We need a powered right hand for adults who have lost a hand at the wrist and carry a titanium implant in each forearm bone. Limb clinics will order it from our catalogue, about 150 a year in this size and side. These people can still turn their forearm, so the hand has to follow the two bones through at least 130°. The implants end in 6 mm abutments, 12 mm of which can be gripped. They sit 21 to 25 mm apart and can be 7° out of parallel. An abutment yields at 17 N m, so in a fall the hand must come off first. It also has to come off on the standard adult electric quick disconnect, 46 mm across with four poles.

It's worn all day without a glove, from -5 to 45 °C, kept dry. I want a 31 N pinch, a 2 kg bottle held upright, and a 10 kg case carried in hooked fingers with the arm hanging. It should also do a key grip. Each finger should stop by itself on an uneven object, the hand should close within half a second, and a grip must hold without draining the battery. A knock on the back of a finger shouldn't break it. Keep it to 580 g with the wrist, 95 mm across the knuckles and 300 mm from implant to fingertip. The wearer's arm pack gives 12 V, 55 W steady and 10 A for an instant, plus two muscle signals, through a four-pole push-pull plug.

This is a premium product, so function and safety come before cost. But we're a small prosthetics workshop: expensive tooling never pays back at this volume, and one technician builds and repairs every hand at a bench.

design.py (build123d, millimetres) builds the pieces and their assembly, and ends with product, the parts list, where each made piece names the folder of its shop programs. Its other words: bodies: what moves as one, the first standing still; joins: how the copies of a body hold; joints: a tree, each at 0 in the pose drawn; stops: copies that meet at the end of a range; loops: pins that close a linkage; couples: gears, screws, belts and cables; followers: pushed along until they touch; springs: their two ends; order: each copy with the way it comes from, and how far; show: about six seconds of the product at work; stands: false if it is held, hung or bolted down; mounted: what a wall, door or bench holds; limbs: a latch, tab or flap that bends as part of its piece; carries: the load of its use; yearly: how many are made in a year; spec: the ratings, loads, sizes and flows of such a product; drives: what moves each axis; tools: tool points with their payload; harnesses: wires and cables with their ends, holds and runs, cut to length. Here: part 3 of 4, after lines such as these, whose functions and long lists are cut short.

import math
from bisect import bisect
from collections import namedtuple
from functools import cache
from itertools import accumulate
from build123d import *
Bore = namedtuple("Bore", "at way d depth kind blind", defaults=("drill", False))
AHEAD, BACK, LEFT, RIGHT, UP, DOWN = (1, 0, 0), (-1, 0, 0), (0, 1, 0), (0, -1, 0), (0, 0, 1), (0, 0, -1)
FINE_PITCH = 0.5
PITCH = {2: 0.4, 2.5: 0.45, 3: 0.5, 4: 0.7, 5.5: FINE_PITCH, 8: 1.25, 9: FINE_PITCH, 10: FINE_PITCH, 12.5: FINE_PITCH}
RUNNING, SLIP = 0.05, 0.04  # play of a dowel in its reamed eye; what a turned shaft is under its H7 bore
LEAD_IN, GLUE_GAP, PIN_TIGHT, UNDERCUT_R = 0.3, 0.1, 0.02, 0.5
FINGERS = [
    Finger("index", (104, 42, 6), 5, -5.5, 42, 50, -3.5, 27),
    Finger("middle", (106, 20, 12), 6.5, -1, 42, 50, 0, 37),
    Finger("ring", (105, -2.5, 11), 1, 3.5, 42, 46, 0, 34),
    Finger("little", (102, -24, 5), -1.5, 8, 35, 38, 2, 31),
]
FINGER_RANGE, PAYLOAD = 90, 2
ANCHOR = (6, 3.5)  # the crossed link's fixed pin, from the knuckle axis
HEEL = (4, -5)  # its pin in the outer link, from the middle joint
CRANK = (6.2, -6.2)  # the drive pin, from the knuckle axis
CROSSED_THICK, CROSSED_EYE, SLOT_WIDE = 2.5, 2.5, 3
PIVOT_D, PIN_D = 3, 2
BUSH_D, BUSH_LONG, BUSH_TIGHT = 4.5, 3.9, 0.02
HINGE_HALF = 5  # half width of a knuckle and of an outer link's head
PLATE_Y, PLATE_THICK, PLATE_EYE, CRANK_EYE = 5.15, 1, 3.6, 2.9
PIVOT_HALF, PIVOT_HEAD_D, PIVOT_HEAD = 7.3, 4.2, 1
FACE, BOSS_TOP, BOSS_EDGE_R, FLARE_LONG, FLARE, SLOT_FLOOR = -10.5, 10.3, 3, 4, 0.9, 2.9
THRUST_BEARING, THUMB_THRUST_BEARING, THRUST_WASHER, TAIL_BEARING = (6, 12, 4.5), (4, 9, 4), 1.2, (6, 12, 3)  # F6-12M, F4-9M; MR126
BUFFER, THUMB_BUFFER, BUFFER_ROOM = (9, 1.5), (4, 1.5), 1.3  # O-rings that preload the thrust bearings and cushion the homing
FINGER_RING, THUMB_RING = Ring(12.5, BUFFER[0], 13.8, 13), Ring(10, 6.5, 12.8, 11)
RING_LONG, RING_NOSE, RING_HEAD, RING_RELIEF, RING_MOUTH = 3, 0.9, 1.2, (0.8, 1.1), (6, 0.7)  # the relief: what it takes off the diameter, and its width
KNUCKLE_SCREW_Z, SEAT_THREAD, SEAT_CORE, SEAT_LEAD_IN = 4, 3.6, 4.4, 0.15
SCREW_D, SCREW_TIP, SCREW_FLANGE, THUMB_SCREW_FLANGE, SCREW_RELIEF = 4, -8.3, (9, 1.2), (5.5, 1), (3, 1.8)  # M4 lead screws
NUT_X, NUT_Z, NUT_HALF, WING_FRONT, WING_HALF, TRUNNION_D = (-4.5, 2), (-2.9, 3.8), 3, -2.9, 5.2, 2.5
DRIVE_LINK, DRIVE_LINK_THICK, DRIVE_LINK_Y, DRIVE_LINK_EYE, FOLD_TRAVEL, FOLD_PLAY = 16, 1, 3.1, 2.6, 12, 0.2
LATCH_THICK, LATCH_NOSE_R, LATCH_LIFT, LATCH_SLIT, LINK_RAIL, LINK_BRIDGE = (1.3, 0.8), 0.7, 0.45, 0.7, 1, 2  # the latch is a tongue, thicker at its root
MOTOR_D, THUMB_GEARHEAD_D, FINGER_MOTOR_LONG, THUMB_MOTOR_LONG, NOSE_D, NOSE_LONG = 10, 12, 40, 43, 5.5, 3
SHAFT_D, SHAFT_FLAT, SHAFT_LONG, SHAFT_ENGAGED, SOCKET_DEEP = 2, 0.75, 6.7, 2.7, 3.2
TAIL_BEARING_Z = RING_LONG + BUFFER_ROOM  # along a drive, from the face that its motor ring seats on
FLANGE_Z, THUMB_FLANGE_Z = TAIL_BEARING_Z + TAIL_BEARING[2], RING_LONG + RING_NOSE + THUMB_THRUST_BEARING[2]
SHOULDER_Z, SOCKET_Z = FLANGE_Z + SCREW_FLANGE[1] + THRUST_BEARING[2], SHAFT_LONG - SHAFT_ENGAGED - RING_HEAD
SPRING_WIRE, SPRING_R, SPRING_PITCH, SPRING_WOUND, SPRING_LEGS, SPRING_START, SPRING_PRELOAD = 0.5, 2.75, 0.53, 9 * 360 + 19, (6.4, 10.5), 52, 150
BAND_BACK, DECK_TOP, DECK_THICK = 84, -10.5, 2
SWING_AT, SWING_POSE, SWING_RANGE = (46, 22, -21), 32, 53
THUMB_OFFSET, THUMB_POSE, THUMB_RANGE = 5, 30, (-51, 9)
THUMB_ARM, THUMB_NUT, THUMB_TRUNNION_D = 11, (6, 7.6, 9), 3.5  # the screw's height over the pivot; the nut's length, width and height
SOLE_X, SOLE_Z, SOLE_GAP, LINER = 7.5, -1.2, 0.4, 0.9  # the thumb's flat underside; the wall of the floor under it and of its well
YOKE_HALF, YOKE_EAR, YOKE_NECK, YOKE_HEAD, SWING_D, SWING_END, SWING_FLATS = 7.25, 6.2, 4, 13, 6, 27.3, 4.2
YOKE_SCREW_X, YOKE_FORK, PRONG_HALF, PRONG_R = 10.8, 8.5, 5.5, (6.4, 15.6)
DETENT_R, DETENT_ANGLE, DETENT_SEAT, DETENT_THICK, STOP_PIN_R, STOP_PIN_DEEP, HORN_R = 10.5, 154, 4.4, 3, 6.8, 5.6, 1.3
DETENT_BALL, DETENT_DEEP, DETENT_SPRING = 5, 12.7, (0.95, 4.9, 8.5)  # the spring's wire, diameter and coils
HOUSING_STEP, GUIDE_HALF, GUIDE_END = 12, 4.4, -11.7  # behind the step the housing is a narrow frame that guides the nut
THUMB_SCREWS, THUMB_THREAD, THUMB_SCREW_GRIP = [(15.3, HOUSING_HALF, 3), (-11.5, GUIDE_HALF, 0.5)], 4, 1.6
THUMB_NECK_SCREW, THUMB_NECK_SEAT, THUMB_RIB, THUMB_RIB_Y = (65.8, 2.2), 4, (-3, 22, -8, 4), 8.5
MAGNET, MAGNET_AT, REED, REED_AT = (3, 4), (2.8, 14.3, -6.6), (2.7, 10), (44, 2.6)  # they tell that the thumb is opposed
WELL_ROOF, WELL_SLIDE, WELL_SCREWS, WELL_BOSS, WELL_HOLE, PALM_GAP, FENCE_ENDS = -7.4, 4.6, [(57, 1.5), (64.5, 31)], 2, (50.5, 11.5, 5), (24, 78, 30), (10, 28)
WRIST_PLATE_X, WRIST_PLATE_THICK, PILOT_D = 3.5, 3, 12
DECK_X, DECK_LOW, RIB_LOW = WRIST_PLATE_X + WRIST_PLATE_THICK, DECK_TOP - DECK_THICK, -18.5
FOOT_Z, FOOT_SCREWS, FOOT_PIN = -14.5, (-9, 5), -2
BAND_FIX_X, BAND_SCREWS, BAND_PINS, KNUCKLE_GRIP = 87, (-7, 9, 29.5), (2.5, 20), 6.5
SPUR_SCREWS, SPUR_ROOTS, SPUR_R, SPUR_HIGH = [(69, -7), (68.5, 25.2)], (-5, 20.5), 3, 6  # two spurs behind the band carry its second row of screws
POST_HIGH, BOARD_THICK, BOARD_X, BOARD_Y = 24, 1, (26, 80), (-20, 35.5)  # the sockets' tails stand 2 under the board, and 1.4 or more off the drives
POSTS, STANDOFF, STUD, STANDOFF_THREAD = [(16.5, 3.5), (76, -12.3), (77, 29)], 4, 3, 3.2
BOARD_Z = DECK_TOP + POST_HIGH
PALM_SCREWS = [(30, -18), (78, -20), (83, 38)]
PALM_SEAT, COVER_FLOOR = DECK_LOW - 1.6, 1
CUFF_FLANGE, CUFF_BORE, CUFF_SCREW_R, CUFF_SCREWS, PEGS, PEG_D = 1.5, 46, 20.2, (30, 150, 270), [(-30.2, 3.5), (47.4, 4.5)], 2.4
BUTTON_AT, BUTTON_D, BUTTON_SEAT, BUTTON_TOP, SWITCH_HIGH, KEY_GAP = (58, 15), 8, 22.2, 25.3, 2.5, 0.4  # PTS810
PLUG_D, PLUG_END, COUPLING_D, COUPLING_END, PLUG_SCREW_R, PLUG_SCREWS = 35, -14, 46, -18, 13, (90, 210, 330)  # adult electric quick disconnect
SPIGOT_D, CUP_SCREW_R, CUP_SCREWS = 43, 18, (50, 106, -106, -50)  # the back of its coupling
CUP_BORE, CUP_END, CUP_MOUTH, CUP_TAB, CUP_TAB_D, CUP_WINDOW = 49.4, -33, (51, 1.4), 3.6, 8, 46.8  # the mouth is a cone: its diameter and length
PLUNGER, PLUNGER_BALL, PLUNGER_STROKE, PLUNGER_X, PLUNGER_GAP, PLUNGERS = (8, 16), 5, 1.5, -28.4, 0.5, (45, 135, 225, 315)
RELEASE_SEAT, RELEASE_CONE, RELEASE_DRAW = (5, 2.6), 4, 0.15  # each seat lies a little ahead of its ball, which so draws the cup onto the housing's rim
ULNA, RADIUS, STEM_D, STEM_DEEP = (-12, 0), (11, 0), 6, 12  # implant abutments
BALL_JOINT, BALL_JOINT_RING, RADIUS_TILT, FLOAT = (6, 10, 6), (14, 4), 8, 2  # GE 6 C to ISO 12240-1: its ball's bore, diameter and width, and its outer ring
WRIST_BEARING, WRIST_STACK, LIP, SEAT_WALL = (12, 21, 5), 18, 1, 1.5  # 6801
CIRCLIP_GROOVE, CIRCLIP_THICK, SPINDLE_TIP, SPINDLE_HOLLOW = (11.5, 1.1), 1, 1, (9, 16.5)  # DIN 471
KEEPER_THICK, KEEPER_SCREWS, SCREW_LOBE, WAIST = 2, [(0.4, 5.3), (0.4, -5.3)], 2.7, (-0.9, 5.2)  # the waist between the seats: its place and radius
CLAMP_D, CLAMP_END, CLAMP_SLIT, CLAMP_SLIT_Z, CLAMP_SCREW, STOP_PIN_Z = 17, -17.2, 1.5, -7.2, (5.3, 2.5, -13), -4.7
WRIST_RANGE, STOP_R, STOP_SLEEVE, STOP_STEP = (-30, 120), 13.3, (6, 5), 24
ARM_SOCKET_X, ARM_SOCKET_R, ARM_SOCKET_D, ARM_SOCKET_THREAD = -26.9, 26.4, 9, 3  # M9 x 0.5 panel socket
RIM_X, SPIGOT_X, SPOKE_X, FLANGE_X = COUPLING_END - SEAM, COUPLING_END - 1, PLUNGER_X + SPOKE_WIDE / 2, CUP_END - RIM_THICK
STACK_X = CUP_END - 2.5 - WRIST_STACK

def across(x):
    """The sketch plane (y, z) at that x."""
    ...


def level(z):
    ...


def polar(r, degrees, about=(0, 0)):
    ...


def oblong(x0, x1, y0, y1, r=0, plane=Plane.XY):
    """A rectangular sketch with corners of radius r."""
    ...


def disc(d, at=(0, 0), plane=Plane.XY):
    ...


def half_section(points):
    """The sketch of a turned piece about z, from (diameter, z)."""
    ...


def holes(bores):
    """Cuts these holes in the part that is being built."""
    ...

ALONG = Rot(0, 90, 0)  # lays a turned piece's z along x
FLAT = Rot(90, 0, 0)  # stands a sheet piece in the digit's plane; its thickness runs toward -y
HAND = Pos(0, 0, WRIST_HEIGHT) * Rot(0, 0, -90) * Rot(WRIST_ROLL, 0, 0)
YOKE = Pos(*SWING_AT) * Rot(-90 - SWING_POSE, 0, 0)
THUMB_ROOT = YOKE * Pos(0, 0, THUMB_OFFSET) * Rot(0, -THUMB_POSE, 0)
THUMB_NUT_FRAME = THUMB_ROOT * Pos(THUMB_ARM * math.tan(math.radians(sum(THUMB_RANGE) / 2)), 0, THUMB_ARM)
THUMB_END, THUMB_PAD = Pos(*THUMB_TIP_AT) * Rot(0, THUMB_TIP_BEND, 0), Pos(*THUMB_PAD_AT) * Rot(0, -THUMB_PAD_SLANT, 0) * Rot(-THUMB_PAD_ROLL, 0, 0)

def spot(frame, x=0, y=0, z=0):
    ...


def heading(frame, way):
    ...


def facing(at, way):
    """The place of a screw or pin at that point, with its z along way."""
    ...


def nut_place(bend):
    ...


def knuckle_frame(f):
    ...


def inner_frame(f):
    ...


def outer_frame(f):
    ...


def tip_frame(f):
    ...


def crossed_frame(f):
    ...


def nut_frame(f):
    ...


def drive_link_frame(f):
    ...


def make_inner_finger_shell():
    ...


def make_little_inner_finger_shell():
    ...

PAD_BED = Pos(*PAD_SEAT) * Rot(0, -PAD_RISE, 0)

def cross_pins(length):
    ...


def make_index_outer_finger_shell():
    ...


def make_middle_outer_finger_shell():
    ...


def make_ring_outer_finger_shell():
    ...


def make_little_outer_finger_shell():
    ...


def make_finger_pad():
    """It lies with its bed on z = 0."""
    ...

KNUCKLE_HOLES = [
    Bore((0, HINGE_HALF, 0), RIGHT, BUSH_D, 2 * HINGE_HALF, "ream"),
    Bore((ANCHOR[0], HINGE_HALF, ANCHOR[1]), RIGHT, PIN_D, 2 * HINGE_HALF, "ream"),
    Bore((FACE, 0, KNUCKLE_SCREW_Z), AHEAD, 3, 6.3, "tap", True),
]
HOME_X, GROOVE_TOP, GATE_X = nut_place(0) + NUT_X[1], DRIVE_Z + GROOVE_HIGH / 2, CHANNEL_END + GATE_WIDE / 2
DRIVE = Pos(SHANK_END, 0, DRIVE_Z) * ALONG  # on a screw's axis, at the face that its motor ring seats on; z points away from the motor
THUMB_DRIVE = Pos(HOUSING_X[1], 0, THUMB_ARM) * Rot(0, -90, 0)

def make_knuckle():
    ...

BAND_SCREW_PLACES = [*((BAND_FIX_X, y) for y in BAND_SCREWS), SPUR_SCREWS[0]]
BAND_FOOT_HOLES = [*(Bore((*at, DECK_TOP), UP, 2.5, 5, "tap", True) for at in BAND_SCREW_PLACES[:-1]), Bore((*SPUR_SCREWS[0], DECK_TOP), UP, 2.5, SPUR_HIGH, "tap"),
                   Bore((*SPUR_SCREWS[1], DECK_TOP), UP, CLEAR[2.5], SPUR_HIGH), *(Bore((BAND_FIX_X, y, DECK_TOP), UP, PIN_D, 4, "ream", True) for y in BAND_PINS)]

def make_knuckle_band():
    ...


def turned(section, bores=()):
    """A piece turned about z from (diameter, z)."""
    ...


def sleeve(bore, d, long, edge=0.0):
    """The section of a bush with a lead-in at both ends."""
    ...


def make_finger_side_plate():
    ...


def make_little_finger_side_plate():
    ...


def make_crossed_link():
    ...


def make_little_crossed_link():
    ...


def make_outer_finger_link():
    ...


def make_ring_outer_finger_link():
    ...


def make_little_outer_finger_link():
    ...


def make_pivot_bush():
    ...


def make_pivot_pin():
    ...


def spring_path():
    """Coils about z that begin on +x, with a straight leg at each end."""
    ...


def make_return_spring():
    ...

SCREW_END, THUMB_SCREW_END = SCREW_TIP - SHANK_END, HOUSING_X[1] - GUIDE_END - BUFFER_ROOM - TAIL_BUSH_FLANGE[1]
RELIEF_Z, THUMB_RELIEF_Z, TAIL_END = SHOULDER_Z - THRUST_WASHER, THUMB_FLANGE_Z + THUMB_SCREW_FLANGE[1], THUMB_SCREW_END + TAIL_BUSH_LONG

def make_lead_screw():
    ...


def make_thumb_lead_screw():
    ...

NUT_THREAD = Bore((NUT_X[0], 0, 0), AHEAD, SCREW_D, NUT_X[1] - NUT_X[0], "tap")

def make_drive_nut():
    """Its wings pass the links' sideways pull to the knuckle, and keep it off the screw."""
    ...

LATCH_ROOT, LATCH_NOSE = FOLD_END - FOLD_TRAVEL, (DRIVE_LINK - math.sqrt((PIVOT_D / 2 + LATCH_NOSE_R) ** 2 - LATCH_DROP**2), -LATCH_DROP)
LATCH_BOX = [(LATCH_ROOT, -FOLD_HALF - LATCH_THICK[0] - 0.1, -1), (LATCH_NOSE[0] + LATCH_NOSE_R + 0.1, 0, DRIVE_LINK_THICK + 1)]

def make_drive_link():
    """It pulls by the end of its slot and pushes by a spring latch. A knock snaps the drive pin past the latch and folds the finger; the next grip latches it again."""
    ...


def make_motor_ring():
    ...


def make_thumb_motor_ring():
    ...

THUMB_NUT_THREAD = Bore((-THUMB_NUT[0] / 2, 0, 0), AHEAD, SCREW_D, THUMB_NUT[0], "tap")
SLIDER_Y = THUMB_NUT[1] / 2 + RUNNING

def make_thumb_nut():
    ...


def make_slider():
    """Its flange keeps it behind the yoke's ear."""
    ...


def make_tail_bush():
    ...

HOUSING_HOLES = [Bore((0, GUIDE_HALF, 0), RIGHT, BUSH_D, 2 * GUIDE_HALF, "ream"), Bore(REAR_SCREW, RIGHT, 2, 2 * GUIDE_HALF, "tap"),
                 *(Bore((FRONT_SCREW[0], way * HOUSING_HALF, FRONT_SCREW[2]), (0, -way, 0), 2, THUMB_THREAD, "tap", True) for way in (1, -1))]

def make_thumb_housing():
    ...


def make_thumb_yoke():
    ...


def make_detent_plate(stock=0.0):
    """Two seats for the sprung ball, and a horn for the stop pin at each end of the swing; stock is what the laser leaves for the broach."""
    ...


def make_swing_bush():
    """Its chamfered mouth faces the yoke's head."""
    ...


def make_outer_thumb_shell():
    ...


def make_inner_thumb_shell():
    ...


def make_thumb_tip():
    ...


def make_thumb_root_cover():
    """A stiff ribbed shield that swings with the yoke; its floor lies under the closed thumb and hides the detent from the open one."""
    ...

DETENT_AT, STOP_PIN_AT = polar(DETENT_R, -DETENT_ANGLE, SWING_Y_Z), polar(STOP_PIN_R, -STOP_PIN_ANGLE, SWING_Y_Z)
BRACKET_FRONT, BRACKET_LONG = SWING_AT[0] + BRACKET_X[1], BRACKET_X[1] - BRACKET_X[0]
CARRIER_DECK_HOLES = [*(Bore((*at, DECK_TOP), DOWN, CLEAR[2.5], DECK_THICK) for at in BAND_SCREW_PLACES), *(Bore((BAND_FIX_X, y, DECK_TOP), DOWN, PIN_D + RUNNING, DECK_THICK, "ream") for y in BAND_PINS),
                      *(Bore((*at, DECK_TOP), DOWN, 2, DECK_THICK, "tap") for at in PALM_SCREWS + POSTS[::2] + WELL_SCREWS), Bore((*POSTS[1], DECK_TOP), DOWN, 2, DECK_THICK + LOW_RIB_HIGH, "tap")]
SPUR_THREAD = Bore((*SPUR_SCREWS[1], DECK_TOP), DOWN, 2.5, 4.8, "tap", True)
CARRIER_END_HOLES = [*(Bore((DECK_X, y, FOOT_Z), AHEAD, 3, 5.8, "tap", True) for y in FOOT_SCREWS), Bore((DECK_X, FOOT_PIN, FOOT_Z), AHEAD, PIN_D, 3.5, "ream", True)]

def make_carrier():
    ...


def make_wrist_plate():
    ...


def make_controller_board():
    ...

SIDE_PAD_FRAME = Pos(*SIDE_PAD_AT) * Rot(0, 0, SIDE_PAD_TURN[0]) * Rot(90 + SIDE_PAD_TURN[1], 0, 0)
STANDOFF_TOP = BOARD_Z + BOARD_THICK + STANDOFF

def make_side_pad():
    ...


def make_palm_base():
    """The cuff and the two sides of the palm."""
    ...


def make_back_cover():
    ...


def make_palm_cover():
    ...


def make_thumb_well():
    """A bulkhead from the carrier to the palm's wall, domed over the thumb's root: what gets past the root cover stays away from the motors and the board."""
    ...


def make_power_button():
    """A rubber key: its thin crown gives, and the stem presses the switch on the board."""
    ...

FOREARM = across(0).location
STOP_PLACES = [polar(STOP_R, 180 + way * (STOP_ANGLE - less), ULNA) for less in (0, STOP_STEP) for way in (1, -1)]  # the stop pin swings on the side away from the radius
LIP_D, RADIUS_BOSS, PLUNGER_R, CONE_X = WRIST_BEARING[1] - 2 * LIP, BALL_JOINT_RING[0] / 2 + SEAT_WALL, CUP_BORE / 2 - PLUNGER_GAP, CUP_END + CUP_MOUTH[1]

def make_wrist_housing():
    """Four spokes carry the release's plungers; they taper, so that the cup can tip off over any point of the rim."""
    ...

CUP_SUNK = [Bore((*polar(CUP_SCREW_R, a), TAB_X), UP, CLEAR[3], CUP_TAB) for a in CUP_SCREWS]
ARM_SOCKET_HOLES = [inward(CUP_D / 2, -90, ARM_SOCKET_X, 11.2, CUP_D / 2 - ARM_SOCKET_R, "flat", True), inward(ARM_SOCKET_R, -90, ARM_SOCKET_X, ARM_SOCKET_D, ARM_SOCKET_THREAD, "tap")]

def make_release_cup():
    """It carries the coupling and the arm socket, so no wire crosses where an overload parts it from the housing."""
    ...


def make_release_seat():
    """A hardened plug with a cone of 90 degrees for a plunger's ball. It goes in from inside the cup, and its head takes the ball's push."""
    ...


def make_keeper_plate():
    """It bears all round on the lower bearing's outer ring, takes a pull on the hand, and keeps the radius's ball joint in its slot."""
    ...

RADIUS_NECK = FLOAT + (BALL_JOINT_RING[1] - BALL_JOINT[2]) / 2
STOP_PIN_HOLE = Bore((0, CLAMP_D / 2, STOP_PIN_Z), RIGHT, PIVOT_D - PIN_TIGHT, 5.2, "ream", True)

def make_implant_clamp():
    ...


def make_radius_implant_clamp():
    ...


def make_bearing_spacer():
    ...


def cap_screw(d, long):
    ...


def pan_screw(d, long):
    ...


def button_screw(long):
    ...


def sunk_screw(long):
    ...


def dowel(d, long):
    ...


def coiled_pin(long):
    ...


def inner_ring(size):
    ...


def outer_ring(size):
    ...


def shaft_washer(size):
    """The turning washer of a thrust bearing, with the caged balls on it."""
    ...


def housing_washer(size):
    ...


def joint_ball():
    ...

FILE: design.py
def joint_ring():
    with BuildPart() as piece:
        Cylinder(BALL_JOINT_RING[0] / 2, BALL_JOINT_RING[1])
        Sphere(BALL_JOINT[1] / 2 + 0.03, mode=Mode.SUBTRACT)
    return piece.part


def o_ring(bore, cord):
    with BuildPart() as piece:
        Torus((bore + cord) / 2, cord / 2)
    return piece.part


def gearmotor(long, gearhead=MOTOR_D, motor=26):
    """Gearhead and motor in one can; z = 0 is the face behind the threaded nose."""
    seam = motor - long
    return turned([(0, -long), (MOTOR_D - 0.8, -long), (MOTOR_D, 0.4 - long), (MOTOR_D, seam - 0.2), (MOTOR_D - 0.4, seam), (gearhead, seam + 0.2), (gearhead, 0), (NOSE_D, 0), (NOSE_D, NOSE_LONG),
                   (SHAFT_D + 0.06, NOSE_LONG), (SHAFT_D + 0.06, -3), (6.06, -3), (6.06, -4.6), (0, -4.6)])


def gearmotor_shaft():
    with BuildPart() as shaft:
        revolve(half_section([(0, -4.55), (6, -4.55), (6, -3.05), (SHAFT_D, -3.05), (SHAFT_D, SHAFT_LONG - 0.2), (SHAFT_D - 0.4, SHAFT_LONG), (0, SHAFT_LONG)]), Axis.Z)
        extrude(oblong(SHAFT_FLAT, SHAFT_D, -SHAFT_D, SHAFT_D, 0, level(NOSE_LONG + 0.2)), SHAFT_LONG, mode=Mode.SUBTRACT)
    return shaft.part


def ball(d):
    with BuildPart() as piece:
        Sphere(d / 2)
    return piece.part


BALL_X, SPRING_SEAT_X = SWING_AT[0] + SWING_END - math.sqrt(DETENT_BALL**2 - DETENT_SEAT**2) / 2, BRACKET_FRONT - DETENT_DEEP
SPRING_FITTED = BALL_X - SPRING_SEAT_X + (DETENT_SPRING[0] - math.sqrt((DETENT_BALL + DETENT_SPRING[0]) ** 2 - (DETENT_SPRING[1] - DETENT_SPRING[0]) ** 2)) / 2


def detent_spring():
    wire, d, coils = DETENT_SPRING
    path = Edge.make_helix((SPRING_FITTED - wire) / coils, SPRING_FITTED - wire, (d - wire) / 2, center=(0, 0, wire / 2))
    with BuildPart() as spring:
        sweep(disc(wire, plane=Plane(path @ 0, z_dir=path % 0)), path, is_frenet=True)
    return spring.part


PLUG_THREADS = [Bore((*polar(PLUG_SCREW_R, a), WRIST_PLATE_X), DOWN, 3, 6) for a in PLUG_SCREWS]
COUPLING_THREADS = [Bore((*polar(CUP_SCREW_R, a), SPIGOT_X), UP, 3, 4.8) for a in CUP_SCREWS]


def disconnect_plug():
    return turned([(0, -4), (7.1, -4), (7.1, PLUG_END), (PLUG_D - 2, PLUG_END), (PLUG_D, PLUG_END + 1), (PLUG_D, -9), (PLUG_D - 2.5, -7.5), (PLUG_D, -6), (PLUG_D, WRIST_PLATE_X),
                   (PILOT_D, WRIST_PLATE_X), (PILOT_D, DECK_X - 0.5), (0, DECK_X - 0.5)], PLUG_THREADS)


def disconnect_coupling():
    spigot = SPIGOT_D - 0.1
    return turned([(0, SPIGOT_X), (spigot - 2 * LEAD_IN, SPIGOT_X), (spigot, SPIGOT_X + LEAD_IN), (spigot, COUPLING_END), (COUPLING_D, COUPLING_END), (COUPLING_D, -1.3), (COUPLING_D - 2, -0.3), (PLUG_D + 0.06, -0.3),
                   (PLUG_D + 0.06, PLUG_END), (7, PLUG_END), (7, -4.2), (0, -4.2)], COUPLING_THREADS)


def arm_socket():
    """Its flange bears on z = 0, and its thread points to +z."""
    return turned([(0, -3), (7, -3), (7, -9), (ARM_SOCKET_D, -9), (ARM_SOCKET_D, -2.5), (11, -2.5), (11, 0), (ARM_SOCKET_D, 0), (ARM_SOCKET_D, ARM_SOCKET_THREAD), (0, ARM_SOCKET_THREAD)])


PLUNGER_BALL_R = CUP_BORE / 2 + RELEASE_CONE / 2 - PLUNGER_BALL / math.sqrt(2) - RELEASE_DRAW
PLUNGER_TRAVEL = [round(PLUNGER_BALL_R + PLUNGER_BALL / 2 - PLUNGER_R - out, 2) for out in (PLUNGER_STROKE, 0)]


def plunger_body():
    """Its nose, with the slot for the driver, lies on z = 0."""
    (d, long), room = PLUNGER, PLUNGER_BALL + RUNNING
    with BuildPart() as body:
        revolve(half_section([*((wide, z - long) for wide, z in sleeve(0, d, long, 0.7)[:-1]), (room, 0), (room, -0.8 * long), (0, -0.8 * long)]), Axis.Z)
        extrude(oblong(-d, d, -0.6, 0.6), -0.8, mode=Mode.SUBTRACT)
    return body.part


def circlip(lug=3.3, back=1.8, eye=1.7):
    r = CIRCLIP_GROOVE[0] / 2
    with BuildPart() as clip:  # DIN 471
        with BuildSketch():
            add([disc(2 * r + 1.6 * back, (0, 0.2 * back)), oblong(-1.5 * lug, 1.5 * lug, -r - lug, -0.6 * r)])
            Circle(r + lug, mode=Mode.INTERSECT)
            add([disc(2 * r), oblong(-lug / 2, lug / 2, -2 * r, 0), *(disc(eye, polar(r + lug / 2, 270 + way * 27)) for way in (1, -1))], mode=Mode.SUBTRACT)
        extrude(amount=CIRCLIP_THICK)
    return clip.part


def standoff(long):
    with BuildPart() as piece:
        with BuildSketch():
            RegularPolygon(2, 6, major_radius=False)
        extrude(amount=long)
        extrude(disc(2), -STUD)
        holes([Bore((0, 0, long), DOWN, 2, STANDOFF_THREAD)])
    return piece.part


# Places
def across_digit(frame, at, y):
    """For a pin, bush or plate that begins at y and runs toward -y."""
    return HAND * frame * Pos(at[0], y, at[1]) * FLAT


def both_sides(frame, at, outside, thick):
    return [across_digit(frame, at, y) for y in (outside, thick - outside)]


def drive_links(f):
    return both_sides(drive_link_frame(f), ORIGIN, DRIVE_LINK_Y + DRIVE_LINK_THICK, DRIVE_LINK_THICK)


ORIGIN = (0, 0)
ARM, THUMB_AT, YOKE_AT = HAND * FOREARM, HAND * THUMB_ROOT, HAND * YOKE
DRIVES = [*(HAND * knuckle_frame(f) * DRIVE for f in FINGERS), THUMB_AT * THUMB_DRIVE]
MOTORS, OVER = [drive * Pos(0, 0, -RING_HEAD) for drive in DRIVES], Rot(180, 0, 0)
THRUSTS, THUMB_THRUST = [drive * Pos(0, 0, SHOULDER_Z - THRUST_BEARING[2]) for drive in DRIVES[:4]], DRIVES[4] * Pos(0, 0, THUMB_FLANGE_Z) * OVER
TAILS, SLIDERS = [drive * Pos(0, 0, TAIL_BEARING_Z) for drive in DRIVES[:4]], HAND * THUMB_NUT_FRAME * Rot(0, sum(THUMB_RANGE) / 2, 0)
SPRINGS = [across_digit(inner_frame(f), (f.inner, 0), 0) * Rot(0, 0, SPRING_START) for f in FINGERS]
KEEPER_X = STACK_X - KEEPER_THICK
CLAMPS = [ARM * Pos(*ULNA, STACK_X) * Rot(0, 0, sum(WRIST_RANGE) / 2 + 90), ARM * Pos(*RADIUS, STACK_X)]
SWIVEL = CLAMPS[1] * Pos(0, 0, RADIUS_NECK + BALL_JOINT[2] / 2)
SPINDLE_END = SWIVEL * Pos(0, 0, BALL_JOINT[2] / 2)
WRIST_BEARINGS = [ARM * Pos(*ULNA, STACK_X + z) for z in (0, WRIST_STACK - WRIST_BEARING[2])]
SPOKES = [ARM * Pos(0, 0, PLUNGER_X) * Rot(0, 0, a) * ALONG for a in PLUNGERS]
ARM_SOCKET = ARM * facing(*ARM_SOCKET_HOLES[1][:2])
DETENT, DETENT_FOOT = (ARM * Pos(*DETENT_AT, x) for x in (BALL_X, SPRING_SEAT_X))
SENSOR = HAND * Pos(*REED_AT, DECK_TOP + LINER + REED[0] / 2) * ALONG
WASHER = (3.2, 7, 0.5)  # ISO 7089 M3

if __name__ == "__main__":
    def copies(piece, places):
        return [place * piece for place in places]

    long_fingers, ring_finger, little = FINGERS[:3], FINGERS[2], FINGERS[3]
    plates = lambda f: both_sides(inner_frame(f), ORIGIN, PLATE_Y + PLATE_THICK, PLATE_THICK)
    pivots = [*(across_digit(inner_frame(f), at, PIVOT_HALF) for f in FINGERS for at in (ORIGIN, (f.inner, 0), CRANK)), across_digit(THUMB_ROOT, ORIGIN, PIVOT_HALF)]
    bushes = [place for f in FINGERS for frame in (knuckle_frame(f), outer_frame(f)) for place in both_sides(frame, ORIGIN, HINGE_HALF, BUSH_LONG)]

    stops = [ARM * Pos(*at, KEEPER_X - STOP_SLEEVE[1]) for at in STOP_PLACES[:2]]
    assembly = Compound(children=[
        CLAMPS[0] * make_implant_clamp(),  # Implant clamp-1
        CLAMPS[1] * make_radius_implant_clamp(),  # Radius implant clamp-1
        CLAMPS[0] * facing((0, CLAMP_D / 2 - STOP_PIN_HOLE.depth, STOP_PIN_Z), LEFT) * dowel(PIVOT_D, 10),  # Wrist stop pin-1
        *copies(cap_screw(3, 8), [clamp * facing(CLAMP_SCREW, LEFT) for clamp in CLAMPS]),  # Clamp screw
        CLAMPS[0] * Pos(0, 0, WRIST_STACK + RUNNING) * circlip(),  # Spindle circlip-1
        SPINDLE_END * turned(sleeve(*WASHER)),  # Spindle washer-1
        SPINDLE_END * Pos(0, 0, WASHER[2]) * cap_screw(3, 8),  # Spindle screw-1
        ARM * make_wrist_housing(),  # Wrist housing-1
        *copies(outer_ring(WRIST_BEARING), WRIST_BEARINGS),  # Wrist bearing outer ring
        *copies(inner_ring(WRIST_BEARING), WRIST_BEARINGS),  # Wrist bearing inner ring
        WRIST_BEARINGS[0] * Pos(0, 0, WRIST_BEARING[2]) * make_bearing_spacer(),  # Bearing spacer-1
        ARM * Pos(0, 0, KEEPER_X) * make_keeper_plate(),  # Keeper plate-1
        *copies(sunk_screw(8), [ARM * Pos(*at, KEEPER_X) * OVER for at in KEEPER_SCREWS]),  # Keeper screw
        SWIVEL * joint_ring(),  # Radius bearing outer ring-1
        SWIVEL * joint_ball(),  # Radius bearing inner ring-1
        *copies(turned(sleeve(3.2, *STOP_SLEEVE)), stops),  # Stop sleeve
        *copies(cap_screw(3, 12), [stop * OVER for stop in stops]),  # Stop screw
        *copies(plunger_body(), [spoke * Pos(0, 0, PLUNGER_R) for spoke in SPOKES]),  # Release plunger
        *copies(ball(PLUNGER_BALL), [spoke * Pos(0, 0, PLUNGER_BALL_R) for spoke in SPOKES]),  # Release plunger ball
        *copies(make_release_seat(), [spoke * Pos(-RELEASE_DRAW, 0, CUP_BORE / 2 + RELEASE_SEAT[1]) * OVER for spoke in SPOKES]),  # Release seat
        ARM * make_release_cup(),  # Release cup-1
        ARM_SOCKET * arm_socket(),  # Arm socket-1
        *copies(sunk_screw(8), [ARM * Pos(*bore.at) * OVER for bore in CUP_SUNK]),  # Cup screw
        ARM * disconnect_coupling(),  # Disconnect coupling-1
        ARM * disconnect_plug(),  # Disconnect plug-1
        ARM * Pos(0, 0, WRIST_PLATE_X) * make_wrist_plate(),  # Wrist plate-1
        *copies(cap_screw(3, 8), [ARM * Pos(*polar(PLUG_SCREW_R, a), DECK_X) for a in PLUG_SCREWS]),  # Disconnect screw
        *copies(sunk_screw(8), [ARM * Pos(y, FOOT_Z, WRIST_PLATE_X) * OVER for y in FOOT_SCREWS]),  # Carrier screw
        HAND * make_carrier(),  # Carrier-1
        *copies(dowel(PIN_D, 6), [ARM * Pos(FOOT_PIN, FOOT_Z, DECK_X - 2.5), *(HAND * Pos(BAND_FIX_X, y, DECK_LOW) for y in BAND_PINS)]),  # Dowel
        ARM * Pos(*STOP_PIN_AT, BRACKET_FRONT - STOP_PIN_DEEP) * coiled_pin(8),  # Swing stop pin-1
        HAND * make_knuckle_band(),  # Knuckle band-1
        *copies(button_screw(6), [HAND * Pos(*at, DECK_LOW) * OVER for at in BAND_SCREW_PLACES]),  # Band screw
        HAND * Pos(*SPUR_SCREWS[1], DECK_TOP + SPUR_HIGH) * button_screw(10),  # Spur screw-1
        *copies(make_knuckle(), [HAND * knuckle_frame(f) for f in FINGERS]),  # Knuckle
        *copies(cap_screw(3, 12), [HAND * knuckle_frame(f) * facing((FACE - KNUCKLE_GRIP, 0, KNUCKLE_SCREW_Z), BACK) for f in FINGERS]),  # Knuckle screw
        *copies(gearmotor(FINGER_MOTOR_LONG), MOTORS[:4]),  # Finger motor
        MOTORS[4] * gearmotor(THUMB_MOTOR_LONG, THUMB_GEARHEAD_D),  # Thumb motor-1
        *copies(gearmotor_shaft(), MOTORS[:4]),  # Finger motor shaft
        MOTORS[4] * gearmotor_shaft(),  # Thumb motor shaft-1
        *copies(make_motor_ring(), DRIVES[:4]),  # Motor ring
        DRIVES[4] * make_thumb_motor_ring(),  # Thumb motor ring-1
        *copies(o_ring(*BUFFER), [tail * Pos(0, 0, -BUFFER_ROOM / 2) for tail in TAILS]),  # Buffer ring
        *copies(outer_ring(TAIL_BEARING), TAILS),  # Drive bearing outer ring
        *copies(inner_ring(TAIL_BEARING), TAILS),  # Drive bearing inner ring
        *copies(housing_washer(THRUST_BEARING), THRUSTS),  # Thrust bearing outer ring
        *copies(shaft_washer(THRUST_BEARING), THRUSTS),  # Thrust bearing inner ring
        THUMB_THRUST * housing_washer(THUMB_THRUST_BEARING),  # Thumb thrust bearing outer ring-1
        THUMB_THRUST * shaft_washer(THUMB_THRUST_BEARING),  # Thumb thrust bearing inner ring-1
        *copies(make_lead_screw(), DRIVES[:4]),  # Lead screw
        *copies(make_drive_nut(), [HAND * nut_frame(f) for f in FINGERS]),  # Drive nut
        *copies(make_drive_link(), [place for f in FINGERS for place in drive_links(f)]),  # Drive link
        *copies(make_finger_side_plate(), [place for f in long_fingers for place in plates(f)]),  # Finger side plate
        *copies(make_little_finger_side_plate(), plates(little)),  # Little finger side plate
        *copies(make_inner_finger_shell(), [HAND * inner_frame(f) for f in long_fingers]),  # Inner finger shell
        HAND * inner_frame(little) * make_little_inner_finger_shell(),  # Little inner finger shell-1
        *copies(make_pivot_pin(), [pivot * Pos(0, 0, 2 * PIVOT_HALF) * OVER for pivot in pivots]),  # Pivot pin
        *copies(pan_screw(2, 4), [pivot * OVER for pivot in pivots]),  # Pivot screw
        *copies(make_pivot_bush(), bushes + both_sides(THUMB_ROOT, ORIGIN, GUIDE_HALF, BUSH_LONG)),  # Pivot bush
        *copies(make_crossed_link(), [across_digit(crossed_frame(f), ORIGIN, CROSSED_THICK / 2) for f in long_fingers]),  # Crossed link
        across_digit(crossed_frame(little), ORIGIN, CROSSED_THICK / 2) * make_little_crossed_link(),  # Little crossed link-1
        *copies(coiled_pin(10), [across_digit(frame, at, HINGE_HALF) for f in FINGERS for frame, at in ((knuckle_frame(f), ANCHOR), (outer_frame(f), HEEL))]),  # Link pin
        *copies(make_return_spring(), SPRINGS),  # Return spring
        *copies(make_outer_finger_link(), [HAND * outer_frame(f) for f in FINGERS[:2]]),  # Outer finger link
        HAND * outer_frame(ring_finger) * make_ring_outer_finger_link(),  # Ring outer finger link-1
        HAND * outer_frame(little) * make_little_outer_finger_link(),  # Little outer finger link-1
        HAND * outer_frame(FINGERS[0]) * make_index_outer_finger_shell(),  # Index outer finger shell-1
        HAND * outer_frame(FINGERS[1]) * make_middle_outer_finger_shell(),  # Middle outer finger shell-1
        HAND * outer_frame(ring_finger) * make_ring_outer_finger_shell(),  # Ring outer finger shell-1
        HAND * outer_frame(little) * make_little_outer_finger_shell(),  # Little outer finger shell-1
        *copies(coiled_pin(10), [across_digit(outer_frame(f), at, HINGE_HALF + at[0] * math.tan(math.radians(f.lean))) for f in FINGERS for at in cross_pins(f.outer)]),  # Cross pin
        *copies(make_finger_pad(), [HAND * outer_frame(f) * tip_frame(f) * PAD_BED for f in FINGERS]),  # Finger pad
        YOKE_AT * make_thumb_yoke(),  # Thumb yoke-1
        YOKE_AT * Pos(SWING_END - 0.1, 0, 0) * ALONG * OVER * make_swing_bush(),  # Swing bush-1
        YOKE_AT * across(SWING_END).location * make_detent_plate(),  # Detent plate-1
        YOKE_AT * across(SWING_END + DETENT_THICK).location * turned(sleeve(2.7, 8, 0.8)),  # Yoke washer-1
        YOKE_AT * across(SWING_END + DETENT_THICK + 0.8).location * button_screw(6),  # Yoke screw-1
        DETENT_FOOT * detent_spring(),  # Detent spring-1
        DETENT * ball(DETENT_BALL),  # Detent ball-1
        THUMB_AT * make_thumb_housing(),  # Thumb housing-1
        DRIVES[4] * make_thumb_lead_screw(),  # Thumb lead screw-1
        DRIVES[4] * Pos(0, 0, THUMB_SCREW_END) * make_tail_bush(),  # Tail bush-1
        THUMB_AT * Pos(GUIDE_END + BUFFER_ROOM / 2, 0, THUMB_ARM) * ALONG * o_ring(*THUMB_BUFFER),  # Thumb buffer ring-1
        HAND * THUMB_NUT_FRAME * make_thumb_nut(),  # Thumb nut-1
        *copies(make_slider(), [SLIDERS * Rot(turn, 0, 0) * Pos(0, 0, SLIDER_Y) for turn in (-90, 90)]),  # Slider
        THUMB_AT * make_inner_thumb_shell(),  # Inner thumb shell-1
        THUMB_AT * make_outer_thumb_shell(),  # Outer thumb shell-1
        THUMB_AT * facing((THUMB_NECK_SCREW[0], -THUMB_NECK_SEAT, THUMB_NECK_SCREW[1]), RIGHT) * pan_screw(2.2, 9.5),  # Thumb neck screw-1
        THUMB_AT * THUMB_END * make_thumb_tip(),  # Thumb tip-1
        YOKE_AT * make_thumb_root_cover(),  # Thumb root cover-1
        YOKE_AT * Pos(*MAGNET_AT) * ALONG * turned(sleeve(0, *MAGNET)),  # Swing magnet-1
        HAND * make_thumb_well(),  # Thumb well-1
        SENSOR * turned(sleeve(0, *REED, 0.2)),  # Swing sensor-1
        *copies(pan_screw(2, 5), [*(THUMB_AT * facing((x, way * (y + THUMB_SCREW_GRIP), z), (0, way, 0)) for way in (1, -1) for x, y, z in THUMB_SCREWS),
                                  YOKE_AT * facing((YOKE_SCREW_X, YOKE_HALF + THUMB_SCREW_GRIP, 0), LEFT)]),  # Thumb screw
        *copies(standoff(POST_HIGH), [HAND * Pos(*at, DECK_TOP) for at in POSTS]),  # Board post
        HAND * Pos(0, 0, BOARD_Z) * make_controller_board(),  # Controller board-1
        *copies(standoff(STANDOFF), [HAND * Pos(*at, BOARD_Z + BOARD_THICK) for at in POSTS]),  # Standoff
        HAND * make_palm_base(),  # Palm base-1
        HAND * SIDE_PAD_FRAME * make_side_pad(),  # Side pad-1
        HAND * make_back_cover(),  # Back cover-1
        HAND * Pos(*BUTTON_AT, BUTTON_SEAT) * make_power_button(),  # Power button-1
        HAND * make_palm_cover(),  # Palm cover-1
        *copies(pan_screw(2, 4), [*(ARM * Pos(*polar(CUFF_SCREW_R, a), WRIST_PLATE_X - CUFF_FLANGE) * OVER for a in CUFF_SCREWS), *(HAND * Pos(*at, STANDOFF_TOP + COVER_FLOOR) for at in POSTS),
                                  *(HAND * Pos(*at, PALM_SEAT) * OVER for at in PALM_SCREWS), *(HAND * Pos(*at, DECK_TOP + WELL_BOSS) for at in WELL_SCREWS)]),  # Cover screw
    ])


def some(piece, *numbers):
    return [f"{piece}-{n}" for n in numbers]


def made(name, material, finish, **more):
    return {name: {"folder": name.lower().replace(" ", "_"), "material": material, "finish": finish, **more}}


def bought(what, *names, **more):
    return {name: {"bought": what, **more} for name in names}


def thread(male, d, pitch, start, end):
    return {"male": male, "d": d, "pitch": pitch, "from": start, "to": end}


def tapped(bores, kind="tap"):
    return [thread(False, b.d, PITCH[b.d], b.at, tuple(Vector(b.at) + Vector(b.way) * b.depth)) for b in bores if b.kind == kind]


def seat_thread(frame, size):
    return thread(False, size.thread, FINE_PITCH, spot(frame), spot(frame, z=SEAT_THREAD))


def ring_threads(size):
    return [thread(True, size.thread, FINE_PITCH, (0, 0, RING_RELIEF[1]), (0, 0, RING_LONG)), thread(False, NOSE_D, FINE_PITCH, (0, 0, RING_MOUTH[1] - RING_HEAD), (0, 0, RING_LONG + RING_NOSE))]


def lead_thread(relief_z, end):
    return thread(True, SCREW_D, PITCH[SCREW_D], (0, 0, relief_z + SCREW_RELIEF[1]), (0, 0, end))


def put(names, frame=None, way=None, travel=20):
    step = {"put": [names] if isinstance(names, str) else names}
    return {**step, "from": heading(frame, way), "travel": travel} if way else step


def lead(name, frame, *moves):
    return {"put": [name], "path": [heading(frame, move) for move in moves]}


def group(name, *steps):
    return {"group": name, "steps": list(steps)}


def hinge(name, on, moves, frame, axis=LEFT, **more):
    return {"name": name, "type": "hinge", "on": on, "moves": moves, "at": spot(frame), "axis": heading(frame, axis), **more}


def bearing(piece, n):
    return [f"{piece} bearing outer ring-{n}", f"{piece} bearing inner ring-{n}"]


def finger_entries(n, f):
    """The bodies, joins, joints, drive and steps of one finger."""
    name, odd, even_, short = f.name, 2 * n - 1, 2 * n, f is FINGERS[3]
    base, inner, outer, crossed = (HAND * frame(f) for frame in (knuckle_frame, inner_frame, outer_frame, crossed_frame))
    plates = some("Little finger side plate", 1, 2) if short else some("Finger side plate", odd, even_)
    shell, link = ("Little inner finger shell-1", "Little crossed link-1") if short else (f"Inner finger shell-{n}", f"Crossed link-{n}")
    tang, tip = f"Outer finger link-{n}" if n < 3 else f"{name.title()} outer finger link-1", f"{name.title()} outer finger shell-1"
    knuckle, nut, spindle, buffer, pad, spring = (f"{piece}-{n}" for piece in ("Knuckle", "Drive nut", "Lead screw", "Buffer ring", "Finger pad", "Return spring"))
    motor, bushes, rings, thrust = [f"Finger motor-{n}", f"Finger motor shaft-{n}"], some("Pivot bush", *range(4 * n - 3, 4 * n + 1)), bearing("Drive", n), bearing("Thrust", n)
    links, link_pins, cross = (some(piece, odd, even_) for piece in ("Drive link", "Link pin", "Cross pin"))
    pivots, screws = (some(piece, 3 * n - 2, 3 * n - 1, 3 * n) for piece in ("Pivot pin", "Pivot screw"))  # knuckle, middle joint, drive pin
    latches = [f"{name} {which}latch" for which in ("", "second ")]
    legs, slot = spring_path(), HAND * drive_link_frame(f) * Pos(DRIVE_LINK, 0, 0)
    return {
        "palm": [knuckle, f"Knuckle screw-{n}", motor[0], f"Motor ring-{n}", buffer, rings[0], thrust[0], *bushes[:2], link_pins[0]],
        "bodies": [(f"{name} inner", [shell, *plates, *pivots[:2], *screws[:2], spring]), (f"{name} drive pin", [pivots[2], screws[2]]), (f"{name} outer", [tang, tip, pad, *cross, *bushes[2:], link_pins[1]]),
                   (f"{name} crossed link", [link]), (f"{name} nut", [nut]), (f"{name} drive link", links[:1]), (f"{name} second drive link", links[1:]), (f"{name} lead screw", [spindle, motor[1], rings[1], thrust[1]])],
        "joins": [*([plate, shell, "glue"] for plate in plates), *([part, spindle, "press"] for part in (rings[1], thrust[1])), *([bush, knuckle, "press"] for bush in (*bushes[:2], link_pins[0])),
                  *([part, tang, "press"] for part in (*bushes[2:], link_pins[1], *cross)), [tip, tang, "glue"], [pad, tip, "glue"]],
        "joints": [hinge(f"{name} knuckle", "palm", f"{name} inner", base, range=[-f.bend, FINGER_RANGE - f.bend]), hinge(f"{name} middle joint", f"{name} inner", f"{name} outer", outer),
                   hinge(f"{name} anchor", "palm", f"{name} crossed link", crossed), hinge(f"{name} stroke", "palm", f"{name} nut", HAND * nut_frame(f), AHEAD, type="slide"),
                   *(hinge(f"{name} {which}trunnion", f"{name} nut", f"{name} {which}drive link", HAND * nut_frame(f)) for which in ("", "second ")),
                   hinge(f"{name} fold", f"{name} drive link", f"{name} drive pin", slot, BACK, type="slide", range=[0, FOLD_TRAVEL]),
                   hinge(f"{name} screw", "palm", f"{name} lead screw", DRIVES[n - 1], UP)],
        "stops": [{"joint": f"{name} knuckle", "at": -f.bend, "between": [nut, knuckle]}],
        "followers": [{"joint": f"{name} fold", "between": [pivots[2], links[0]], "pushed": True}],  # the latches keep the drive pin at the end of its slots until a knock moves it
        "limbs": [{"name": latch, "of": link, "box": LATCH_BOX, "at": spot(place, LATCH_ROOT, LATCH_BOX[0][1] + LATCH_THICK[0] / 2), "axis": heading(base, LEFT), "range": [0, 2.5]}
                  for latch, link, place in zip(latches, links, drive_links(f))],
        "loops": [{"between": [f"{name} crossed link", f"{name} outer"], "at": spot(outer, HEEL[0], 0, HEEL[1]), "axis": heading(base, LEFT)},
                  {"between": [f"{name} drive pin", f"{name} inner"], "at": spot(slot), "axis": heading(base, LEFT)},
                  {"between": [f"{name} second drive link", f"{name} drive pin"], "at": spot(slot), "axis": heading(base, LEFT), "type": "slot", "along": heading(slot, BACK)}],
        "couples": [{"follows": f"{name} screw", "drive": f"{name} stroke", "ratio": -360 / PITCH[SCREW_D], "between": [spindle, nut]}],
        "springs": [{"copy": spring, "from": [f"{name} inner", spot(SPRINGS[n - 1], *(legs[2] @ 1))], "to": [f"{name} outer", spot(SPRINGS[n - 1], *(legs[0] @ 0))]}],
        "drives": [{"joint": f"{name} knuckle", "by": motor, "rated": 0.45, "peak": 0.98, "speed": 250}],
        "steps": [group(
            name, put(knuckle), put(bushes[0], base, LEFT, 5), put(bushes[1], base, RIGHT, 5),
            group(f"{name} nut", put(nut), put(links[0], base, LEFT, 3), put(links[1], base, RIGHT, 3)), lead(f"@{name} nut", base, (GATE_X - (NUT_X[0] + WING_FRONT) / 2 - nut_place(f.bend), 0, 0), (0, 0, -12)),
            group(f"{name} screw", put(spindle), put(rings, base, BACK, 6), put(thrust, base, AHEAD, 26)), put(f"@{name} screw", base, BACK, 34),
            put(buffer, base, BACK, 6), put(f"Motor ring-{n}", base, BACK, 7), put(motor, base, BACK, 8),
            put(link, crossed, AHEAD, 10), put(link_pins[0], base, LEFT, 12),
            group(f"{name} inner", put(shell), lead(plates[0], inner, (0, -4, 0), (-55, 0, 0)), lead(plates[1], inner, (0, 4, 0), (-55, 0, 0))),
            {"put": [f"@{name} inner"], "path": [heading(crossed, (15, 0, 0)), heading(inner, (40, 0, 0))]},
            put(pivots[0], base, RIGHT), put(screws[0], base, LEFT, 7), put(pivots[2], base, RIGHT), put(screws[2], base, LEFT, 7),
            group(f"{name} outer", put(tang), put(spring, outer, BACK, 12), put(bushes[2], base, LEFT, 5), put(bushes[3], base, RIGHT, 5),  # the bushes reach into the spring's coils and keep it
                  put(tip, outer, AHEAD, 45), put(cross, base, LEFT, 13), put(pad, outer, DOWN, 6)),
            put(f"@{name} outer", outer, AHEAD), put(pivots[1], base, RIGHT), put(screws[1], base, LEFT, 7), put(link_pins[1], base, LEFT, 15)),
            put(f"@{name}", base, AHEAD, 75), put(f"Knuckle screw-{n}", base, BACK, 18)],
    }


ENTRIES = [finger_entries(n, f) for n, f in enumerate(FINGERS, 1)]


def of_fingers(key):
    return [item for entries in ENTRIES for item in entries[key]]


def grip(bends, thumb, **more):
    return {**{f"{f.name} knuckle": bend - f.bend for f, bend in zip(FINGERS, bends)}, "thumb bend": thumb, **{key.replace("_", " "): value for key, value in more.items()}}


ALLOY, STAINLESS, BRONZE, RUBBER = "aluminium 7075-T6", "stainless steel 303", "phosphor bronze", "rubber NBR"
BLACK, PALE, POLISHED = "#1b1819 paint", "#dcc6a4 paint", "polished aluminium"
MOTOR_THREAD = [thread(True, NOSE_D, FINE_PITCH, (0, 0, 0), (0, 0, NOSE_LONG))]
FINGER_MOTOR = "brushless gear motor 10 mm, 12 V 8 W, planetary 16:1, 3560 rpm, 0.021 N m, Hall encoder"
THUMB_MOTOR = FINGER_MOTOR + ", with the 12 mm gearhead that bears 110 mNm"
DISCONNECT = "prosthetic quick disconnect wrist, adult, with 4-pole coaxial connector, 10 A"
BALL_PLUNGER = "spring ball plunger M8 x 16, slotted at the nose, stainless, ball 5, stroke 1.5, reinforced spring, 47 to 73 N"

PIECES = {
    **made("Knuckle band", "aluminium 6061-T6", POLISHED, threads=tapped(BAND_FOOT_HOLES)),
    **made("Knuckle", ALLOY, POLISHED, threads=[seat_thread(DRIVE, FINGER_RING), *tapped(KNUCKLE_HOLES)]),
    **made("Carrier", ALLOY, "aluminium", threads=tapped([*CARRIER_DECK_HOLES, *CARRIER_END_HOLES, SPUR_THREAD])),
    **made("Motor ring", ALLOY, "aluminium", threads=ring_threads(FINGER_RING)),
    **made("Thumb motor ring", ALLOY, "aluminium", threads=ring_threads(THUMB_RING)),
    **made("Lead screw", "stainless steel 420", "stainless steel", threads=[lead_thread(RELIEF_Z, SCREW_END)]),
    **made("Thumb lead screw", STAINLESS, "stainless steel", threads=[lead_thread(THUMB_RELIEF_Z, THUMB_SCREW_END)]),
    **made("Return spring", "stainless spring steel 301", "stainless steel", flexible=True),
    **made("Drive nut", BRONZE, "bronze", threads=tapped([NUT_THREAD])),
    **made("Thumb nut", BRONZE, "bronze", threads=tapped([THUMB_NUT_THREAD])),
    **made("Thumb housing", ALLOY, "aluminium", threads=[seat_thread(THUMB_DRIVE, THUMB_RING), *tapped(HOUSING_HOLES)]),
    **{name: entry for material, finish, names in (
        (ALLOY, "aluminium", ("Finger side plate", "Little finger side plate", "Outer finger link", "Ring outer finger link", "Little outer finger link", "Thumb yoke", "Wrist plate", "Bearing spacer", "Keeper plate")),
        ("aluminium 6061-T6", "aluminium", ("Wrist housing",)),
        ("aluminium 6061-T6", PALE, ("Release cup",)),
        ("stainless steel 304", "stainless steel", ("Crossed link", "Little crossed link")),
        (STAINLESS, "stainless steel", ("Slider",)),
        ("stainless spring steel 301", "stainless steel", ("Drive link",)),
        ("stainless steel 420", "stainless steel", ("Pivot pin", "Detent plate", "Release seat")),
        ("titanium grade 2", "titanium", ("Implant clamp", "Radius implant clamp")),
        (BRONZE, "bronze", ("Pivot bush", "Swing bush", "Tail bush")),
        ("PA12", BLACK, ("Inner finger shell", "Little inner finger shell", "Index outer finger shell", "Middle outer finger shell", "Ring outer finger shell", "Little outer finger shell",
                         "Inner thumb shell", "Outer thumb shell", "Thumb root cover", "Thumb well", "Back cover", "Palm cover")),
        ("PA12", PALE, ("Palm base",)),
        (RUBBER, "black rubber", ("Finger pad", "Thumb tip", "Side pad", "Power button")),
        ("FR4", "green", ("Controller board",)),
    ) for piece in names for name, entry in made(piece, material, finish).items()},
    **bought(FINGER_MOTOR, "Finger motor", material="steel", finish="nickel", grams=19, threads=MOTOR_THREAD),
    **bought(FINGER_MOTOR, "Finger motor shaft", material="steel", finish="steel", grams=0.6),
    **bought(THUMB_MOTOR, "Thumb motor", material="steel", finish="nickel", grams=20, threads=MOTOR_THREAD),
    **bought(THUMB_MOTOR, "Thumb motor shaft", material="steel", finish="steel", grams=0.6),
    **bought(DISCONNECT, "Disconnect plug", material="aluminium", finish="stainless steel", grams=33, threads=tapped(PLUG_THREADS, "drill")),
    **bought(DISCONNECT, "Disconnect coupling", material="aluminium", finish=PALE, grams=27, threads=tapped(COUPLING_THREADS, "drill")),
    **bought("short screw-in push-pull panel socket, 9 mm, 4 poles, solder cups, 30 V, 10 A", "Arm socket", material="brass", finish="nickel", grams=5, threads=[thread(True, ARM_SOCKET_D, FINE_PITCH, (0, 0, 0), (0, 0, ARM_SOCKET_THREAD))]),
    **bought(BALL_PLUNGER, "Release plunger", material="stainless steel", finish="stainless steel", grams=3.7, threads=[thread(True, PLUNGER[0], PITCH[PLUNGER[0]], (0, 0, -PLUNGER[1]), (0, 0, 0))]),
    **bought(BALL_PLUNGER, "Release plunger ball", material="hardened stainless steel", finish="stainless steel", grams=0.5),

    **bought("shaft circlip DIN 471 12 x 1, groove 11.5 x 1.1, stainless", "Spindle circlip", material="stainless spring steel 301", finish="stainless steel", grams=0.5),
    **bought("compression spring 0.95 x 4.9 x 12.3 free, 8.5 coils, ends ground, 19 N/mm, stainless 17-7 PH", "Detent spring", material="stainless spring steel 17-7 PH", finish="stainless steel", grams=0.58, flexible=True),
    **bought(f"BALL {DETENT_BALL}", "Detent ball", material="hardened stainless steel", finish="stainless steel"),
    **bought("MAGNET {}x{}".format(*MAGNET), "Swing magnet"),
    **bought("reed sensor 2.7 x 10, normally open, 10 to 15 AT, with leads", "Swing sensor", material="plastic", finish="black plastic", grams=0.2),
    **bought("ORING {}x{}".format(*BUFFER), "Buffer ring"),
    **bought("ORING {}x{}".format(*THUMB_BUFFER), "Thumb buffer ring"),
    **{name: {"bought": f"male-female hexagon standoff M2 x {long} + {STUD}, 4 across flats, aluminium", "material": "aluminium", "finish": "aluminium", "grams": grams,
              "threads": [thread(True, 2, PITCH[2], (0, 0, 0), (0, 0, -STUD)), thread(False, 2, PITCH[2], (0, 0, long), (0, 0, long - STANDOFF_THREAD))]}
       for name, long, grams in (("Board post", POST_HIGH, 0.8), ("Standoff", STANDOFF, 0.2))},
    **bought("large washer M2.5, 2.7 x 8 x 0.8, stainless", "Yoke washer", material="stainless steel", finish="stainless steel", grams=0.3),
    **bought("round spacer M3 x 5, bore 3.2, outside 6, stainless", "Stop sleeve", material="stainless steel", finish="stainless steel", grams=0.8),
    **bought("hardened dowel pin 3 m6 x 10, stainless, ISO 8734", "Wrist stop pin", material="hardened stainless steel", finish="stainless steel", grams=0.55),
    **bought("coiled spring pin 2 x 8, heavy duty, stainless, ISO 8748", "Swing stop pin", material="hardened stainless steel", finish="stainless steel", grams=0.14),
    **bought("coiled spring pin 2 x 10, heavy duty, stainless, ISO 8748", "Link pin", "Cross pin", material="hardened stainless steel", finish="stainless steel", grams=0.17),
    **{f"{piece} bearing {which} ring": {"bought": what, "material": "hardened stainless steel", "finish": "stainless steel", "grams": grams} for piece, what, masses in (
        ("Thrust", "thrust ball bearing F6-12M, 6 x 12 x 4.5, grooved washers, static rating 1590 N", (0.8, 1.4)),
        ("Thumb thrust", "thrust ball bearing F4-9M, 4 x 9 x 4, grooved washers, static rating 640 N", (0.45, 0.8)),
        ("Drive", "deep groove ball bearing MR126, open, 6 x 12 x 3", (0.85, 0.45)),
        ("Radius", "spherical plain bearing GE 6 C, 6 x 14 x 6, PTFE-lined, ISO 12240-1", (2.2, 1.8)),
    ) for which, grams in zip(("outer", "inner"), masses)},
    **bought("BEARING 6801", "Wrist bearing outer ring", "Wrist bearing inner ring"),
    **{name: entry for what, *names in (
        ("ISO2338 2x6", "Dowel"),
        ("ISO7045 M2x4", "Pivot screw", "Cover screw"), ("ISO7045 M2x5", "Thumb screw"), ("TAPPING 2.2x9.5", "Thumb neck screw"), ("ISO7380 M2.5x6", "Band screw", "Yoke screw"),
        ("ISO7380 M2.5x10", "Spur screw"), ("ISO4762 M3x8", "Disconnect screw", "Clamp screw", "Spindle screw"), ("ISO4762 M3x12", "Knuckle screw", "Stop screw"),
        ("ISO10642 M3x8", "Carrier screw", "Keeper screw", "Cup screw"), ("ISO7089 M3", "Spindle washer"),
    ) for name, entry in bought(what, *names, finish="stainless steel").items()},
}

THUMB_STEPS = group(
    "thumb", put("Thumb housing-1"), put("Pivot bush-17", THUMB_AT, LEFT, 5), put("Pivot bush-18", THUMB_AT, RIGHT, 5),
    group("tail", put("Tail bush-1"), put("Thumb buffer ring-1", THUMB_AT, BACK, 5)), lead("@tail", THUMB_AT, (5, 0, 0), (0, 10, 0)), put("Thumb nut-1", THUMB_AT, LEFT, 13),
    group("thumb screw", put("Thumb lead screw-1"), put(bearing("Thumb thrust", 1), THUMB_AT, AHEAD, 7)), put("@thumb screw", THUMB_AT, AHEAD, 34),
    put("Slider-1", THUMB_AT, LEFT, 5), put("Slider-2", THUMB_AT, RIGHT, 5),
    put("Thumb motor ring-1", THUMB_AT, AHEAD, 7), put(["Thumb motor-1", "Thumb motor shaft-1"], THUMB_AT, AHEAD, 8),
    put("Inner thumb shell-1", THUMB_AT, LEFT, 10), put(some("Thumb screw", 1, 2), THUMB_AT, LEFT, 10), put("Outer thumb shell-1", THUMB_AT, RIGHT, 10),
    put([*some("Thumb screw", 3, 4), "Thumb neck screw-1"], THUMB_AT, RIGHT, 18), put("Thumb tip-1", THUMB_AT * THUMB_END, AHEAD, 17))

HAND_STEPS = group(
    "hand", put("Carrier-1"), put("Dowel-1", HAND, BACK, 5), put(["Swing bush-1", "Swing stop pin-1"], HAND, AHEAD, 15), put("Detent spring-1", HAND, AHEAD, 15), put("Detent ball-1", HAND, AHEAD, 6),
    put("Thumb yoke-1", HAND, BACK, 18), put("Detent plate-1", HAND, AHEAD, 4), put("Yoke washer-1", HAND, AHEAD, 4), put("Yoke screw-1", HAND, AHEAD, 8),
    put("Wrist plate-1", HAND, BACK, 5), put(some("Carrier screw", 1, 2), HAND, BACK, 10), put("Disconnect plug-1", HAND, BACK, 5), put(some("Disconnect screw", 1, 2, 3), HAND, AHEAD, 10),
    group("root cover", put("Thumb root cover-1"), lead("Swing magnet-1", YOKE_AT, (-4.5, 0, 0), (0, -6, -8))),
    {"put": ["@root cover"], "path": [heading(YOKE_AT, (0, 1.3, 0)), heading(HAND, (0, 13, -30))]}, put("Thumb screw-5", YOKE_AT, LEFT),
    THUMB_STEPS, {"put": ["@thumb"], "path": [heading(SLIDERS, (0, 0, 7.5)), heading(THUMB_AT, (1.5, 0, 30))]}, put("Pivot pin-13", YOKE_AT, RIGHT, 30), put("Pivot screw-13", YOKE_AT, LEFT, 18),
    group("well", put("Thumb well-1"), put("Swing sensor-1", HAND, UP, 5)), lead("@well", HAND, (0, WELL_SLIDE, 0), (0, 0, 15)), put(some("Cover screw", 10, 11), HAND, UP, 6),
    put(some("Board post", 1, 2, 3), HAND, UP, 4),
    group("fingers", put("Knuckle band-1"), put(some("Dowel", 2, 3), HAND, DOWN, 6), *of_fingers("steps")), put("@fingers", HAND, UP, 40),
    put(some("Band screw", 1, 2, 3, 4), HAND, DOWN, 8), put("Spur screw-1", HAND, UP, 30),
    put("Controller board-1", HAND, UP, 15), put(some("Standoff", 1, 2, 3), HAND, UP, 5),
    put("Palm base-1", HAND, BACK, 100), put(some("Cover screw", 1, 2, 3), HAND, BACK), put("Side pad-1", HAND * SIDE_PAD_FRAME, UP, 4),
    group("back cover", put("Back cover-1"), put("Power button-1", HAND, DOWN, 6)), put("@back cover", HAND, UP), put(some("Cover screw", 4, 5, 6), HAND, UP, 10),
    lead("Palm cover-1", HAND, (0, 0, -10), (0, -3, -7), (0, -25, -25)), put(some("Cover screw", 7, 8, 9), HAND, DOWN, 18))

PLUNGER_UNITS = [[f"Release plunger-{n}", f"Release plunger ball-{n}"] for n in range(1, len(PLUNGERS) + 1)]
WRIST_STEPS = [
    put("Implant clamp-1"), put(["Wrist stop pin-1", "Clamp screw-1"], CLAMPS[0], LEFT, 17),
    group("radius", put("Radius implant clamp-1"), put("Clamp screw-2", CLAMPS[1], LEFT, 17), put("Keeper plate-1", ARM, UP, 12), put(bearing("Radius", 1), ARM, UP, 8),
          put("Spindle washer-1", ARM, UP, 3), put("Spindle screw-1", ARM, UP, 10)),
    put("@radius", ARM, UP, 45), put(bearing("Wrist", 1), ARM, UP, 25), put("Bearing spacer-1", ARM, UP), put(bearing("Wrist", 2), ARM, UP, 10), put("Spindle circlip-1", ARM, UP, 5),
    group("wrist housing", put("Wrist housing-1"), *(put(unit, spoke, UP) for unit, spoke in zip(PLUNGER_UNITS, SPOKES))),
    put("@wrist housing", ARM, UP, 25), put(some("Keeper screw", 1, 2), ARM, DOWN, 25), put(some("Stop sleeve", 1, 2), ARM, DOWN, 15), put(some("Stop screw", 1, 2), ARM, DOWN, 25),
    group("cup", put("Release cup-1"), *(put(f"Release seat-{n}", spoke, DOWN, 5) for n, spoke in enumerate(SPOKES, 1)), put("Arm socket-1", ARM_SOCKET, DOWN, 5),
          put("Disconnect coupling-1", ARM, UP, 5), put(some("Cup screw", 1, 2, 3, 4), ARM, DOWN)),
    put("@cup", ARM, UP, 12)]
